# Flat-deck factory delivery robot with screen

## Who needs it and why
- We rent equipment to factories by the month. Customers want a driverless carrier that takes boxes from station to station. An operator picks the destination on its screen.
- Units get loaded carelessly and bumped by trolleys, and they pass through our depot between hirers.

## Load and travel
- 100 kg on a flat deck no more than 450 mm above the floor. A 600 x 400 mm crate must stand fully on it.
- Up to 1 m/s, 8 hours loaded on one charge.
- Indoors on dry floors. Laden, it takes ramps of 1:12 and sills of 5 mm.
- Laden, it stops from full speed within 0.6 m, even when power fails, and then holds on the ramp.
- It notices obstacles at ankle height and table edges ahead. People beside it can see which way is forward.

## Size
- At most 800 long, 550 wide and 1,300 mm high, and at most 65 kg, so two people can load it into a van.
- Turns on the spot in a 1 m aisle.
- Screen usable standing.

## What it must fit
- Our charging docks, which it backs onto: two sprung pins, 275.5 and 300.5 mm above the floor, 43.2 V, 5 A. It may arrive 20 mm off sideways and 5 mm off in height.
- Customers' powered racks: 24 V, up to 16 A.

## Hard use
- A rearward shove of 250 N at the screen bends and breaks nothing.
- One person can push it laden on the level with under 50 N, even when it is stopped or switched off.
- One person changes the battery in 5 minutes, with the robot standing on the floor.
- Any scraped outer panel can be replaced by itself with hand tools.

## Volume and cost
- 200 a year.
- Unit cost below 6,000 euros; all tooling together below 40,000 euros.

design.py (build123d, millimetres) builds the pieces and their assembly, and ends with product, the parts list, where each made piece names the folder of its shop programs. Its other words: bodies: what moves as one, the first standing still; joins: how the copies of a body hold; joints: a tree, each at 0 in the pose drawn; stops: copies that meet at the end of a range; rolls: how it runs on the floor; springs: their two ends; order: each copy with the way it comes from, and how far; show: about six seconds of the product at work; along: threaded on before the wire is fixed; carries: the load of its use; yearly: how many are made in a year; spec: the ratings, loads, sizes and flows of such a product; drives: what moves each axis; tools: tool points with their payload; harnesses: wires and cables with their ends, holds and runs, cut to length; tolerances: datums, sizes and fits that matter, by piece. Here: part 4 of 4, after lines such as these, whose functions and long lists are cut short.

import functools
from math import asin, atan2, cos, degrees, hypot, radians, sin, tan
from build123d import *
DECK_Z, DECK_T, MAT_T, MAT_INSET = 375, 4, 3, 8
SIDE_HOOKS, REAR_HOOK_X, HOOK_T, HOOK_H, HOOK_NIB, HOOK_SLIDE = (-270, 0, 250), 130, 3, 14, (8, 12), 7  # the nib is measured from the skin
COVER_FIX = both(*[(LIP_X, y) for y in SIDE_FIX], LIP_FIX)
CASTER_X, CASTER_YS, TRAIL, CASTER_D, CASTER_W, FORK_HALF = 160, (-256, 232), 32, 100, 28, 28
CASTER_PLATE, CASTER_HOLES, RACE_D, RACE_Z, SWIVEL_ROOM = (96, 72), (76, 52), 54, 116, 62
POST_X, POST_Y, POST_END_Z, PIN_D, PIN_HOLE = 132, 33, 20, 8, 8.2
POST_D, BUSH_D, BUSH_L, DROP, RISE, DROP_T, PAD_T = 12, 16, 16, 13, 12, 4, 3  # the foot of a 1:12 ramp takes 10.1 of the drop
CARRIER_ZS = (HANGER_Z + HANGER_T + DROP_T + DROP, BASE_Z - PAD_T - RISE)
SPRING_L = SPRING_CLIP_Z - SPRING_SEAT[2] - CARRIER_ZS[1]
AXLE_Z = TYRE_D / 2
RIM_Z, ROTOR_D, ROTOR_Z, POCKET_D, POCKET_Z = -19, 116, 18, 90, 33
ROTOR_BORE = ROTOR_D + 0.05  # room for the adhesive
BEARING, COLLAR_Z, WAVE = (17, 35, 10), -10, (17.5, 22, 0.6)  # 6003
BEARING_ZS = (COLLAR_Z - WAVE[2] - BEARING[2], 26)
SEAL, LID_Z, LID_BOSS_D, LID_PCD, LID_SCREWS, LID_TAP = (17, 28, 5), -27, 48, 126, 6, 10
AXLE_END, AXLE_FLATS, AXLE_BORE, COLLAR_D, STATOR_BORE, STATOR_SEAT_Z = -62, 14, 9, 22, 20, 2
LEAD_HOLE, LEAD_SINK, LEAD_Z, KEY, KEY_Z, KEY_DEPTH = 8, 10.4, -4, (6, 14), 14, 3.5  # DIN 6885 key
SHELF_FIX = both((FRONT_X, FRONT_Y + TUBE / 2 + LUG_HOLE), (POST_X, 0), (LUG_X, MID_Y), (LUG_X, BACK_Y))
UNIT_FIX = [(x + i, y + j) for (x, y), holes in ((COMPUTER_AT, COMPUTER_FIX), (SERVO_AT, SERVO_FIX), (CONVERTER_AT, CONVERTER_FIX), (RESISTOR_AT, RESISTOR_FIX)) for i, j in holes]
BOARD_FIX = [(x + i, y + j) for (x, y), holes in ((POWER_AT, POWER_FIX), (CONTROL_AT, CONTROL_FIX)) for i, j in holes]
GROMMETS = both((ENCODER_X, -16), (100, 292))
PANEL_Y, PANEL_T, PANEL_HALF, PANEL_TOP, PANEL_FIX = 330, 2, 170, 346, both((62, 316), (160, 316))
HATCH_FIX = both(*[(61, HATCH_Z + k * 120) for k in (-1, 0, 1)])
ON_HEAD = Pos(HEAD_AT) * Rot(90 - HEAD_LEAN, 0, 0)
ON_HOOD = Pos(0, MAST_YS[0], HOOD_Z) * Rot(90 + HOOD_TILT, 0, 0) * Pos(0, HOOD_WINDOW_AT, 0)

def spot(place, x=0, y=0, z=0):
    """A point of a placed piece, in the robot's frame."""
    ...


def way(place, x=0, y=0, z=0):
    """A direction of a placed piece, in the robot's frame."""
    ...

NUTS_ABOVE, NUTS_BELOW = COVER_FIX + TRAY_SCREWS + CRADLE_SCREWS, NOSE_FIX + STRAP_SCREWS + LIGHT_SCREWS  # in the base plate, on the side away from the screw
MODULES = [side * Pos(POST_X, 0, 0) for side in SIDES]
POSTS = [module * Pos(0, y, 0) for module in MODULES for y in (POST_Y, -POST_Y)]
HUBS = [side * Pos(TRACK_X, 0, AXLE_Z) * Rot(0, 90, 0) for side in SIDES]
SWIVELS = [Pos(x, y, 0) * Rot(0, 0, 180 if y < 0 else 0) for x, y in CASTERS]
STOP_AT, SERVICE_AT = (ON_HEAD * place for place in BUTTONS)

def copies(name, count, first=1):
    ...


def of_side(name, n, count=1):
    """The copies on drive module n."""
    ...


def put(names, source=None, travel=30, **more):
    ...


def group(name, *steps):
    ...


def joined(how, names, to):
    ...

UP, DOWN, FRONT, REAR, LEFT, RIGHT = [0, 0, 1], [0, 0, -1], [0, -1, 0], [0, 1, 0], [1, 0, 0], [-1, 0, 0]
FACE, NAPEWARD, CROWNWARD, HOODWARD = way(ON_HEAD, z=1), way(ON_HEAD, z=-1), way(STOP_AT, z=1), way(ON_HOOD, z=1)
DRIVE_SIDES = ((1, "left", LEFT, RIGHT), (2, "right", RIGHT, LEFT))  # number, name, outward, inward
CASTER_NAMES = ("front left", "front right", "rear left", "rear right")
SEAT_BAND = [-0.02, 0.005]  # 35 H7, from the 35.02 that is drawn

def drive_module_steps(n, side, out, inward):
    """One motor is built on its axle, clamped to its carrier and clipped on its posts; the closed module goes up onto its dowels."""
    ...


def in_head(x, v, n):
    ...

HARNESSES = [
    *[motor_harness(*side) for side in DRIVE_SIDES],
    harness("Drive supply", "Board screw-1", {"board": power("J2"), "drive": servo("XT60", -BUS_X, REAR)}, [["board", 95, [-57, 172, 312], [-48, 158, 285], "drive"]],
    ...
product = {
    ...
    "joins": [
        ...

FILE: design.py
        *joined("glue", "Lower window-1", "Front cover-1"), *joined("glue", "Hood window-1", "Window frame-1"),
        *joined("glue", copies("Tie mount", 2), "Rear rail-1"),
        *joined("glue", ["Speaker-1", "Tie mount-3", *copies("Antenna", 2)], "Head back-1"), *joined("glue", "Touchscreen-1", "Head housing-1"),
    ],
    "joints": [
        *[joint for (n, side, *_), module, hub in zip(DRIVE_SIDES, MODULES, HUBS) for joint in (
            {"name": f"{side} suspension", "type": "slide", "on": "chassis", "moves": f"{side} carrier", "at": spot(module, z=AXLE_Z), "axis": UP, "range": [-DROP, RISE]},
            {"name": f"{side} wheel", "type": "hinge", "on": f"{side} carrier", "moves": f"{side} wheel", "at": spot(hub), "axis": LEFT})],
        *[joint for name, place in zip(CASTER_NAMES, SWIVELS) for joint in (
            {"name": f"{name} swivel", "type": "hinge", "on": "chassis", "moves": f"{name} fork", "at": spot(place, z=RACE_Z), "axis": UP},
            {"name": f"{name} caster wheel", "type": "hinge", "on": f"{name} fork", "moves": f"{name} caster wheel", "at": spot(place, 0, TRAIL, CASTER_D / 2), "axis": LEFT})],
    ],
    "stops": [stop for n, side, *_ in DRIVE_SIDES for stop in (
        {"joint": f"{side} suspension", "at": -DROP, "between": [f"Wheel carrier-{n}", f"Drop buffer-{2 * n}"]},
        {"joint": f"{side} suspension", "at": RISE, "between": [f"Bump pad-{n}", "Base plate-1"]})],
    "springs": [{"copy": f"Suspension spring-{k + 1}", "from": ["chassis", spot(place, z=CARRIER_ZS[1] + SPRING_L)], "to": [f"{DRIVE_SIDES[k // 2][1]} carrier", spot(place, z=CARRIER_ZS[1])]}
                for k, place in enumerate(POSTS)],
    "drives": [{"joint": f"{side} wheel", "by": [f"Motor stator-{n}", f"Motor rotor-{n}"], "rated": 5, "peak": 15, "speed": 700, "brake": True} for n, side, *_ in DRIVE_SIDES],  # 1 m/s
    "rolls": {"along": FRONT, "wheels": [[f"{side} wheel", f"Tyre-{n}"] for n, side, *_ in DRIVE_SIDES] + [[f"{name} caster wheel", f"Caster wheel-{n}"] for n, name in enumerate(CASTER_NAMES, 1)]},
    "tools": [{"on": "Deck mat-1", "at": [0, 20, DECK_Z + MAT_T], "payload_kg": 100}],  # laden and on a dry floor, it takes ramps of 1:12 and, at 0.1 m/s or more, sills of 5 mm
    "carries": [{"on": ["Deck mat-1"], "newtons": 1000}],
    "harnesses": HARNESSES,
    "tolerances": {
        "Hub shell": {"general": "ISO 2768-mK", "features": [{"at": [0, 0, BEARING_ZS[1] + BEARING[2] / 2], "size": SEAT_BAND, "position": 0.03, "ra": 0.8},
                                                             {"at": [0, ROTOR_BORE / 2, 0], "size": "JS7", "position": 0.03}]},
        "Hub cover": {"general": "ISO 2768-mK", "features": [{"at": [0, BEARING[1] / 2, BEARING_ZS[0] + BEARING[2] / 2], "size": SEAT_BAND, "position": 0.03, "ra": 0.8},
                                                             {"at": [0, ROTOR_D / 2, RIM_Z + 1], "size": "js7", "position": 0.03},  # the spigot has 0.025 to 0.095 of play
                                                             {"at": [0, LID_BOSS_D / 2, COLLAR_Z - 3], "size": "h8", "position": 0.05}, {"at": [0, SEAL[1] / 2, LID_Z + 2], "size": "H8"}]},
        "Guide post": {"general": "ISO 2768-mK", "features": [{"at": [0, POST_D / 2, AXLE_Z], "size": "js7", "ra": 0.4}]},
        "Hub axle": {"general": "ISO 2768-mK", "features": [{"at": [0, STATOR_BORE / 2, KEY_Z], "size": "js6"},  # about the sizes as drawn, which makes s6 and g6
                                                            *[{"at": [0, BEARING[0] / 2, z + BEARING[2] / 2], "size": "js6", "ra": 0.8} for z in BEARING_ZS]]},
        "Wheel carrier": {"general": "ISO 2768-mK", "features": [{"at": [0, y, 0], "size": "H7", "position": 0.05} for y in (POST_Y, -POST_Y)]},
    },
    "spec": {"size": [470, 704, 1155], "grams": 59000, "volts": 38.4, "watts": 120, "run_hours": 8,
             "loads": [{"on": "Head housing-1", "newtons": 250, "way": REAR, "at": in_head(0, 70, 0)}]},  # a shove at the head; to be moved by hand, the robot is pushed at the deck
    "order": [
        put("Base plate-1"), put(copies("Caster nut", 16) + copies("Bracket nut", 4) + copies("Base nut", len(NUTS_ABOVE)), UP, 10),
        put(copies("Bracket nut", 4, 5) + copies("Base nut", len(NUTS_BELOW), len(NUTS_ABOVE) + 1), DOWN), put(copies("Bracket dowel", 4), UP),
        put(["Sill-1"] + copies("Stub sill", 2) + copies("Rear sill", 2), DOWN), put(["Axle beam-1", *copies("Upright", 6)], UP), put(copies("Shelf lug", 6), UP, 120),
        group("top frame", put("Long rail-1"), put(copies("Cross rail", 3) + ["Rear rail-1"], RIGHT), put("Long rail-2", RIGHT), put(copies("Mast bearer", 2), FRONT), put("Mast plate-1", UP),
              put(copies("Side hook", 6) + copies("Rear hook", 2) + copies("Shelf lug", 2, 7) + ["Tie bar-1"], DOWN)),
        put("@top frame", UP), put(copies("Mast dowel", 2), UP), put("Rivet nut-1", LEFT, 40), put("Rivet nut-2", RIGHT, 40), put(copies("Rivet nut", 8, 3), REAR, 60),
        *[step for n in range(1, 5) for step in (put([f"Caster plate-{n}", f"Caster fork-{n}", f"Caster wheel-{n}"], DOWN, 40), put(copies("Caster screw", 4, 4 * n - 3), DOWN, 20))],
        *[step for side in DRIVE_SIDES for step in drive_module_steps(*side)],
        *[step for n in (1, 2) for step in (group(f"strap {n}", put(f"Battery strap-{n}"), put(f"Strap pad-{n}", DOWN, 120)), put(f"@strap {n}", UP, 250))],
        put(copies("Strap screw", 4), UP), put(copies("Tie mount", 2), REAR, 70),
        *[step for n, side, out, inward in DRIVE_SIDES for step in (
            group(f"{side} light", put(f"Light rail-{n}"), put(f"Rail standoff-{n}", inward), put(f"LED strip-{n}", out)),
            put(f"@{side} light", path=[[0, 0, 5], [40 * out[0], 0, 0]]))],
        put(copies("Rail screw", 4), UP, 250), put(copies("Nose spacer", 4), UP), put(copies("Shelf spacer", 2), UP), put(copies("Cover spacer", len(COVER_FIX)), DOWN, 15),
        group("foot", put("Foot flange-1"), put("Foot collar-1", UP)), put("@foot", UP),
        group("hood", put("Mast hood-1"), put("Window frame-1", way(ON_HOOD, z=-1))), group("back", put("Mast back-1"), put(copies("Hatch nut", len(HATCH_FIX)), FRONT)),
        group("mast", put("Mast channel-1"), put(["Mast sole-1", *copies("Tie bar", 2, 2)], REAR, 60), put("Head seat-1", FACE), put("@hood", FRONT, 60), put("@back", REAR)),
        put("@mast", UP, 60), put(copies("Foot bolt", 4), DOWN),
        group("slot", put("Slot roof-1"), put("Roof nut-1", RIGHT), put("Roof nut-2", LEFT), put("Camera bracket-1", UP), put("Slot liner-1", DOWN), put("Slot floor-1", DOWN),
              put("Depth camera-1", UP, 200), put(copies("Camera screw", 2), REAR)),
        put("@slot", FRONT, 300), put(copies("Nose screw", 4), UP),
        *[group(f"tab {k}", put(tab), put(f"Tab nut-{k}", side)) for k, (tab, side) in enumerate(zip(copies("Roof tab", 2) + copies("Nose tab", 2), (UP, UP, DOWN, DOWN)), 1)],
        group("nose", put("Nose cover-1"), put("Nose lip-1", DOWN), put("@tab 3", REAR), put("@tab 4", REAR)),
        put("@nose", FRONT, 80), put(copies("Tab screw", 2, 3), path=[[0, 0, 20], [0, -60, 0]]),
        group("front", put("Front cover-1"), put(copies("Cover gusset", 2), UP), put("@tab 1", REAR), put("@tab 2", REAR), put("Lower window-1", path=[[0, 8, 0], [0, 0, 200]])),
        put("@front", FRONT, 80), put(copies("Tab screw", 2), path=[[0, 0, -20], [0, -60, 0]]), put(copies("Gusset screw", 2), UP),
        group("lidar", put("Lidar cradle-1"), put("Lidar-1", UP), put(copies("Lidar screw", 4), DOWN)), put("@lidar", DOWN, 110), put(copies("Cradle screw", 4), DOWN),
        group("shelf", put("Equipment shelf-1"), put(copies("Shelf nut", len(UNIT_FIX + PANEL_FIX)), DOWN), put(copies("Standoff", len(BOARD_FIX)), DOWN), put(copies("Grommet", len(GROMMETS)), UP),
              put(["Computer-1", "Servo drive-1", "Converter-1", "Braking resistor-1"], UP), put(copies("Unit screw", len(UNIT_FIX)), UP, 50),
              put(["Power board-1", "Control board-1"], UP), put(copies("Board screw", len(BOARD_FIX)), UP)),
        put("@shelf", path=[[0, 0, 10], [0, 520, 0]]), put(copies("Shelf screw", len(SHELF_FIX)), UP, 130),
        group("contacts", put("Contact block-1"), put(copies("Dock contact", 2), REAR), put(copies("Contact screw", 4), REAR),
              put(copies("Contact washer", 4), FRONT), put(copies("Contact nut", 4), FRONT), put(copies("Terminal nut", 2), FRONT)),
        group("panel", put("Service panel-1"), put("@contacts", FRONT), put(copies("Block screw", 2), REAR), put(copies("Block nut", 2), FRONT),
              put(["Power switch-1", "Brake release button-1", "Payload socket-1", "Charging socket-1", "Infrared receiver-1", *copies("Ultrasonic sensor", 2)], REAR), put(copies("Switch nut", 3) + copies("Panel nut", 4), FRONT)),
        put("@panel", REAR, 50), put(copies("Panel screw", 4), UP, 130),
        group("upper camera", put("Hood bracket-1"), put("Depth camera-2", HOODWARD), put(copies("Hood screw", 2), way(ON_HOOD, z=-1))),
        put("@upper camera", REAR, 80), put(copies("Bar screw", 2), REAR, 40),
        group("head back", put("Head back-1"), put(copies("Back insert", 4), FACE), put(["Speaker-1", "Tie mount-3", *copies("Antenna", 2)], FACE, 40),
              put("Interface board-1", FACE), put(copies("Interface screw", 4), FACE)),
        put("@head back", FACE, 60), put(copies("Spring washer", 4), FACE), put(copies("Seat screw", 4), FACE),
        group("head", put("Head housing-1"), put(copies("Housing insert", 4), NAPEWARD, 50), put("Touchscreen-1", FACE), put(copies("Screen clamp", 2), NAPEWARD, 50),
              put(copies("Clamp screw", 4), NAPEWARD, 50), put(["Emergency stop button-1", "Service button-1"], CROWNWARD), put(copies("Button nut", 2), path=[way(STOP_AT, z=-25), way(ON_HEAD, z=-40)])),
        put("@head", FACE, 60), put(copies("Head screw", 4), NAPEWARD), put("Hood window-1", HOODWARD),
        put("Hatch cover-1", REAR), put(copies("Hatch screw", len(HATCH_FIX)), REAR),
        group("deck", put("Deck-1"), put(copies("Deck cleat", 2), DOWN), put("Deck mat-1", UP)), put("@deck", path=[[0, 90, 0], [0, 0, 40]]), put(copies("Deck screw", 4), REAR, 60),
        group("tray", put("Battery tray-1"), put("Battery pad-1", UP, 50)), put("@tray", DOWN, 60), put(copies("Tray screw", 6), DOWN), put("Battery-1", REAR, 310),
        group("stop", put("Battery stop-1"), put("Stop pad-1", FRONT)), put("@stop", REAR, 70), put(copies("Battery screw", 2), REAR, 40), put("Main fuse-1", REAR, 80),
        put("Wall spacer-1", LEFT, 40), put("Wall spacer-2", RIGHT, 40), put(copies("Wall spacer", 2, 3), REAR, 40),
        *[step for n, side, out, inward in DRIVE_SIDES for step in (
            group(f"{side} cover", put(f"{side.title()} cover-1"), put(of_side("Foam tape", n, 2), inward), put(f"Light diffuser-{n}", inward)),
            put(f"@{side} cover", path=[[0, HOOK_SLIDE, 0], [60 * out[0], 0, 0]]))],
        put("Rear cover-1", path=[[-HOOK_SLIDE, 0, 0], [0, 60, 0]]), put(copies("Wall screw", 6)[::2], LEFT), put(copies("Wall screw", 6)[1::2], RIGHT), put(copies("Wall screw", 2, 7), REAR),
        put(copies("Cover screw", len(COVER_FIX)), DOWN),
    ],
    "show": [
        {"light": True, "seconds": 0.5},
        {"move": {"front left swivel": 180, "front right swivel": -180}, "seconds": 0.7},
        {"move": {"roll": 600}, "seconds": 1.8},
        {"move": {"left suspension": RISE, "right suspension": RISE}, "seconds": 0.5},
        {"move": {"left suspension": 0, "right suspension": 0}, "seconds": 0.5},
        {"move": {"front left swivel": 0, "front right swivel": 0, "rear left swivel": 180, "rear right swivel": -180}, "seconds": 0.7},
        {"move": {"roll": 0}, "seconds": 1.8},
    ],
}
